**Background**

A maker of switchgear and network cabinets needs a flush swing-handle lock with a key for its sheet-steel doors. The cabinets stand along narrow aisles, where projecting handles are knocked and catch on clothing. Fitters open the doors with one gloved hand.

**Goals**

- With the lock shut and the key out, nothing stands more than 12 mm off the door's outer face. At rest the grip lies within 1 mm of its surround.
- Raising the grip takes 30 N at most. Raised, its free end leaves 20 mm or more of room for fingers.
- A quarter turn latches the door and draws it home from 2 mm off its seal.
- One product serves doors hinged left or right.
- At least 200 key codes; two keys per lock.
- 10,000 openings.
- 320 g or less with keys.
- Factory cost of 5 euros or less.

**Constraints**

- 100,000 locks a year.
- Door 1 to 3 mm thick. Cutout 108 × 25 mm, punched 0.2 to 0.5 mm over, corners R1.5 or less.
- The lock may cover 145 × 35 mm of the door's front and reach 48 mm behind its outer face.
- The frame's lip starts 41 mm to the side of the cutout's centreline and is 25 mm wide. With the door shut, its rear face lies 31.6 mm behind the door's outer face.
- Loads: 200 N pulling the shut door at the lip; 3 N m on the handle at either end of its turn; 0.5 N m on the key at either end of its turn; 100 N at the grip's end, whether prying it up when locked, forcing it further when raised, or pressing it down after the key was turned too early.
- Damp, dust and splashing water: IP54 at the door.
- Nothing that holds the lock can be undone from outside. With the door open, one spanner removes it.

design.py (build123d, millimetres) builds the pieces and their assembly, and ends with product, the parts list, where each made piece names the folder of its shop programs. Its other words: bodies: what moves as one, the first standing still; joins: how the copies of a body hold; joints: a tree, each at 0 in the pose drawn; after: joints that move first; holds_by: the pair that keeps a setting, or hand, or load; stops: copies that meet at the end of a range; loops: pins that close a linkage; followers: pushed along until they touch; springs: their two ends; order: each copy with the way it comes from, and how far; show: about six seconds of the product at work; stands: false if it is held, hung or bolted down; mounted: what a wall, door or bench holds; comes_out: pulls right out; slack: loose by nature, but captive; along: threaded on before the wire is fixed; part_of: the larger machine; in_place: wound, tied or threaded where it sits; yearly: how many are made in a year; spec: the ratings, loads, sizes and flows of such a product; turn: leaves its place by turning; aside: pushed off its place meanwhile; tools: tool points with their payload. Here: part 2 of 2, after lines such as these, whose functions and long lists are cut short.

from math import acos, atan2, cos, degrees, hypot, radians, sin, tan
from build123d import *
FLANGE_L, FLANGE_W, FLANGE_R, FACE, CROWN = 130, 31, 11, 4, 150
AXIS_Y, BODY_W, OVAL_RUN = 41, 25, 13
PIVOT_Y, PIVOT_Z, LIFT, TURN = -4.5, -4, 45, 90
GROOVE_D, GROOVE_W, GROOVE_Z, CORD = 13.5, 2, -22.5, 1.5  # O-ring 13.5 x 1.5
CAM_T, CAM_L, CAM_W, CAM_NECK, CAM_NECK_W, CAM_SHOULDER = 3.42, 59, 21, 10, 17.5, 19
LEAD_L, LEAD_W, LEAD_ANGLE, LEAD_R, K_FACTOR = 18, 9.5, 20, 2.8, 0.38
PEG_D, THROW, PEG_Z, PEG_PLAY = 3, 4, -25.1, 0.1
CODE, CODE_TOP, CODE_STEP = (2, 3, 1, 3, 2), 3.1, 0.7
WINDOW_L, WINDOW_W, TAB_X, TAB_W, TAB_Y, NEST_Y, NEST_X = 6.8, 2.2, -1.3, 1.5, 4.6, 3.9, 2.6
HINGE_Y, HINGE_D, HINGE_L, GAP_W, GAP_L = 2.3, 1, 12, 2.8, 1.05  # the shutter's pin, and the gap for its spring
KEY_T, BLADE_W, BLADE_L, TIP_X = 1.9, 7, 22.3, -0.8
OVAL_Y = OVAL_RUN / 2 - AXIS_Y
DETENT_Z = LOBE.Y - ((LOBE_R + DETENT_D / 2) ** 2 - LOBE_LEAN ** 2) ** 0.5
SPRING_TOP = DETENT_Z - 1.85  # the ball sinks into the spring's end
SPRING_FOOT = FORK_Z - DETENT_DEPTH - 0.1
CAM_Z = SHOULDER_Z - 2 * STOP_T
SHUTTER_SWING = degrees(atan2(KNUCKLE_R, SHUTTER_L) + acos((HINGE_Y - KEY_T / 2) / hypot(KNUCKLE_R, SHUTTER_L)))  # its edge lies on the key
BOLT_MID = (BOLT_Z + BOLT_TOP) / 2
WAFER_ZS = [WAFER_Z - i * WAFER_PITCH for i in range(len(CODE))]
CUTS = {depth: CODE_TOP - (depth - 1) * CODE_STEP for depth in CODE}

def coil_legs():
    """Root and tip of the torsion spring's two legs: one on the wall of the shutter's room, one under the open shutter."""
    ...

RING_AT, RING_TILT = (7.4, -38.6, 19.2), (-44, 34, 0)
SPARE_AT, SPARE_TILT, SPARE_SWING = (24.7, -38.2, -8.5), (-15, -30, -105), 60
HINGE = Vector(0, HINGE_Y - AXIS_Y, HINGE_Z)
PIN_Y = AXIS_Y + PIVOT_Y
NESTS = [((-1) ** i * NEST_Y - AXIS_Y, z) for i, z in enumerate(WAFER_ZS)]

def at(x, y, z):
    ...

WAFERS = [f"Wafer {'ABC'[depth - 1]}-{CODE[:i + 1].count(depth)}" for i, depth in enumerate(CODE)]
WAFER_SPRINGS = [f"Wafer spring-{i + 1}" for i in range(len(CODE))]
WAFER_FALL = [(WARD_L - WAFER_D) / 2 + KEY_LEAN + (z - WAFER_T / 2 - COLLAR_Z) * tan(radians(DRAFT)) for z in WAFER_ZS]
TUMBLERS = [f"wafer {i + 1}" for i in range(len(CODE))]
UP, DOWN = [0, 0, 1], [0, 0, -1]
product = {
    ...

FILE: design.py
    "bodies": {
        "housing": ["Housing-1"],
        "spindle": ["Spindle-1", "Pivot pin-1", "Detent spring-1", "O-ring-1", "Stop plate-1", "Spacer-1", "Cam-1", "Washer-1", "Wave washer-1", "Cam screw-1"],
        "handle": ["Handle-1"], "ball": ["Detent ball-1"], "bolt": ["Bolt-1"], "shutter": ["Shutter-1"],
        "plug": ["Plug-1", "Cap-1", "E-clip-1", "Shutter pin-1", "Shutter spring-1", *WAFER_SPRINGS],
        "key": ["Key-1", "Key ring-1"], "spare key": ["Key-2"],  # the ring hangs loose in both keys
        **{body: [wafer] for body, wafer in zip(TUMBLERS, WAFERS)},
    },

    "joins": [["Pivot pin-1", "Spindle-1", "press"], ["Cap-1", "Plug-1", "crimp"], ["E-clip-1", "Plug-1", "snap"], ["Housing-1", "Cover-1", "stake"],
              ["Key ring-1", "Key-1", "linked"]],
    "joints": [
        {"name": "turn", "type": "hinge", "on": "housing", "moves": "spindle", "at": at(0, AXIS_Y, GROOVE_Z), "axis": UP, "range": [0, TURN],
         "after": {"lift": LIFT}, "holds_by": ["O-ring-1", "Housing-1"]},
        {"name": "lift", "type": "hinge", "on": "spindle", "moves": "handle", "at": at(0, PIN_Y, PIVOT_Z), "axis": [-1, 0, 0], "range": [0, LIFT],
         "holds_by": ["Detent ball-1", "Handle-1"]},  # it rises only unlocked, and lies down only over its pocket
        {"name": "detent", "type": "slide", "on": "spindle", "moves": "ball", "at": at(0, PIN_Y, DETENT_Z), "axis": UP, "range": [-0.3, 1.3]},
        # The plug turns only with the key home, and the key comes out only at the ends of the turn
        {"name": "lock", "type": "hinge", "on": "housing", "moves": "plug", "at": at(0, -AXIS_Y, WAFER_ZS[2]), "axis": DOWN, "range": [0, TURN]},
        {"name": "bolt", "type": "slide", "on": "housing", "moves": "bolt", "at": at(0, OVAL_Y, BOLT_MID), "axis": [0, 1, 0], "range": [0, THROW]},
        {"name": "key", "type": "slide", "on": "plug", "moves": "key", "at": at(0, -AXIS_Y, WAFER_ZS[2]), "axis": UP, "range": [0, BLADE_L + 2], "comes_out": True},
        {"name": "dangle", "type": "hinge", "on": "key", "moves": "spare key", "at": at(*RING_AT), "axis": list(-Plane(Rot(*RING_TILT)).z_dir),
         "range": [0, SPARE_SWING], "slack": True},  # it swings freely every way on the ring
        {"name": "shutter", "type": "hinge", "on": "plug", "moves": "shutter", "at": at(*HINGE), "axis": [-1, 0, 0], "range": [0, SHUTTER_SWING]},
        *[{"name": body, "type": "slide", "on": "plug", "moves": body, "at": at(0, -AXIS_Y, z), "axis": [-1, 0, 0], "range": [CUTS[depth] - CODE_TOP, fall]}
          for body, z, depth, fall in zip(TUMBLERS, WAFER_ZS, CODE, WAFER_FALL)],
    ],
    "stops": [
        *[{"joint": "turn", "at": end, "between": ["Stop plate-1", "Housing-1"]} for end in (0, TURN)],
        {"joint": "lift", "at": 0, "between": ["Handle-1", "Housing-1"]}, {"joint": "lift", "at": LIFT, "between": ["Handle-1", "Spindle-1"]},
        *[{"joint": "lock", "at": end, "between": ["Plug-1", "Housing-1"]} for end in (0, TURN)],
        {"joint": "key", "at": 0, "between": ["Key-1", "Cap-1"]},
    ],
    "loops": [{"between": ["bolt", "plug"], "type": "slot", "at": at(-THROW, -AXIS_Y, BOLT_MID), "axis": UP, "along": [1, 0, 0]}],
    "followers": [
        {"joint": "detent", "between": ["Detent ball-1", "Handle-1"], "toward": 1},
        {"joint": "dangle", "between": ["Key-2", "Housing-1"], "toward": -1},  # the spare key rides up over the flange
        {"joint": "shutter", "between": ["Shutter-1", "Key-1"], "toward": 1},
        *[{"joint": body, "between": [wafer, "Key-1"], "toward": 1} for body, wafer in zip(TUMBLERS, WAFERS)],
    ],
    "springs": [
        {"copy": "Detent spring-1", "from": ["spindle", at(0, PIN_Y, SPRING_FOOT)], "to": ["ball", at(0, PIN_Y, SPRING_TOP)]},
        {"copy": "Shutter spring-1", "from": ["plug", at(*HINGE + coil_legs()[0][1])], "to": ["shutter", at(*HINGE + coil_legs()[1][1])]},
        *[{"copy": spring, "from": ["plug", at(NEST_X, *nest)], "to": [body, at(TAB_X, *nest)]} for spring, body, nest in zip(WAFER_SPRINGS, TUMBLERS, NESTS)],
    ],
    "order": [
        {"put": ["Housing-1"]},
        {"group": "flap", "steps": [
            {"put": ["Shutter-1"]},
            {"put": ["Shutter spring-1"], "from": [0, 1, 0], "travel": 4},
            {"put": ["Shutter pin-1"], "from": [1, 0, 0], "travel": HINGE_L}]},
        {"group": "cylinder", "steps": [
            {"put": ["Plug-1"]},
            {"put": ["@flap"], "from": UP, "travel": 8},
            {"put": ["Cap-1"], "from": UP, "travel": 8},
            {"put": WAFER_SPRINGS, "from": [-1, 0, 0], "travel": 12},
            {"put": WAFERS, "from": [-1, 0, 0], "travel": 16},
            {"put": ["Key-1"], "from": UP, "travel": BLADE_L + 2, "aside": {wafer: [CODE_TOP - CUTS[depth], 0, 0] for wafer, depth in zip(WAFERS, CODE) if depth > 1}}]},
        {"put": ["@cylinder"], "from": UP, "travel": 32},
        {"put": ["E-clip-1"], "path": [[0, OVAL_RUN, 0], [0, 0, -12]]},
        {"put": ["Bolt-1"], "from": DOWN, "travel": 22},
        {"put": ["Cover-1"], "from": DOWN, "travel": 5},
        {"group": "lever", "steps": [
            {"put": ["Spindle-1"]},
            {"put": ["O-ring-1"], "from": DOWN, "travel": 22},
            {"put": ["Detent spring-1"], "from": UP, "travel": 25},
            {"put": ["Detent ball-1"], "from": UP, "travel": 16},
            {"put": ["Handle-1"], "from": UP, "travel": 14},
            {"put": ["Pivot pin-1"], "from": [1, 0, 0], "travel": 18}]},
        {"put": ["@lever"], "from": UP, "travel": 42},
        {"put": ["Gasket-1"], "from": DOWN, "travel": 36},
        *[{"put": [copy], "from": DOWN, "travel": 20} for copy in ("Stop plate-1", "Spacer-1", "Cam-1", "Washer-1", "Wave washer-1", "Cam screw-1")],
        *[{"put": [copy], "from": DOWN, "travel": 30} for copy in ("Bracket-1", "Washer-2", "Wave washer-2", "Bracket screw-1")],
        {"put": ["Key-2"], "from": [1, 0, 0], "travel": 20},
        {"put": ["Key ring-1"], "in_place": "threaded"},
    ],
    "show": [
        {"move": {"lock": TURN}, "seconds": 0.7}, {"move": {"key": BLADE_L + 2}, "seconds": 0.6},
        {"move": {"key": 0}, "seconds": 0.6}, {"move": {"lock": 0}, "seconds": 0.7}, {"move": {"lift": LIFT}, "seconds": 0.6},
        {"move": {"turn": TURN}, "seconds": 1.2}, {"move": {"turn": 0}, "seconds": 1.2}, {"move": {"lift": 0}, "seconds": 0.6},
    ],
    "spec": {
        "size": [FLANGE_L, None, None], "watts": 0,
        "grams": 415,  # as drawn, with both keys
        "mates": [],
        "swap": {"pull": UP, "grip": "Housing-1", "tools": True, "undo": ["Cam screw-1", "Bracket screw-1"]},
        "work": [{"drive": "lock", "by": "finger", "out": "bolt", "travel": THROW}],
        "loads": [{"on": "Cam-1", "newtons": 200, "way": DOWN, "at": at(-CAM_L + LEAD_L, AXIS_Y, CAM_Z)}, {"joint": "turn", "newton_metres": 3},
                  {"joint": "lift", "newtons": 100}, {"joint": "lock", "newton_metres": 0.5}],
    },
    "stands": False, "mounted": ["Housing-1"], "part_of": "cabinet door",
}
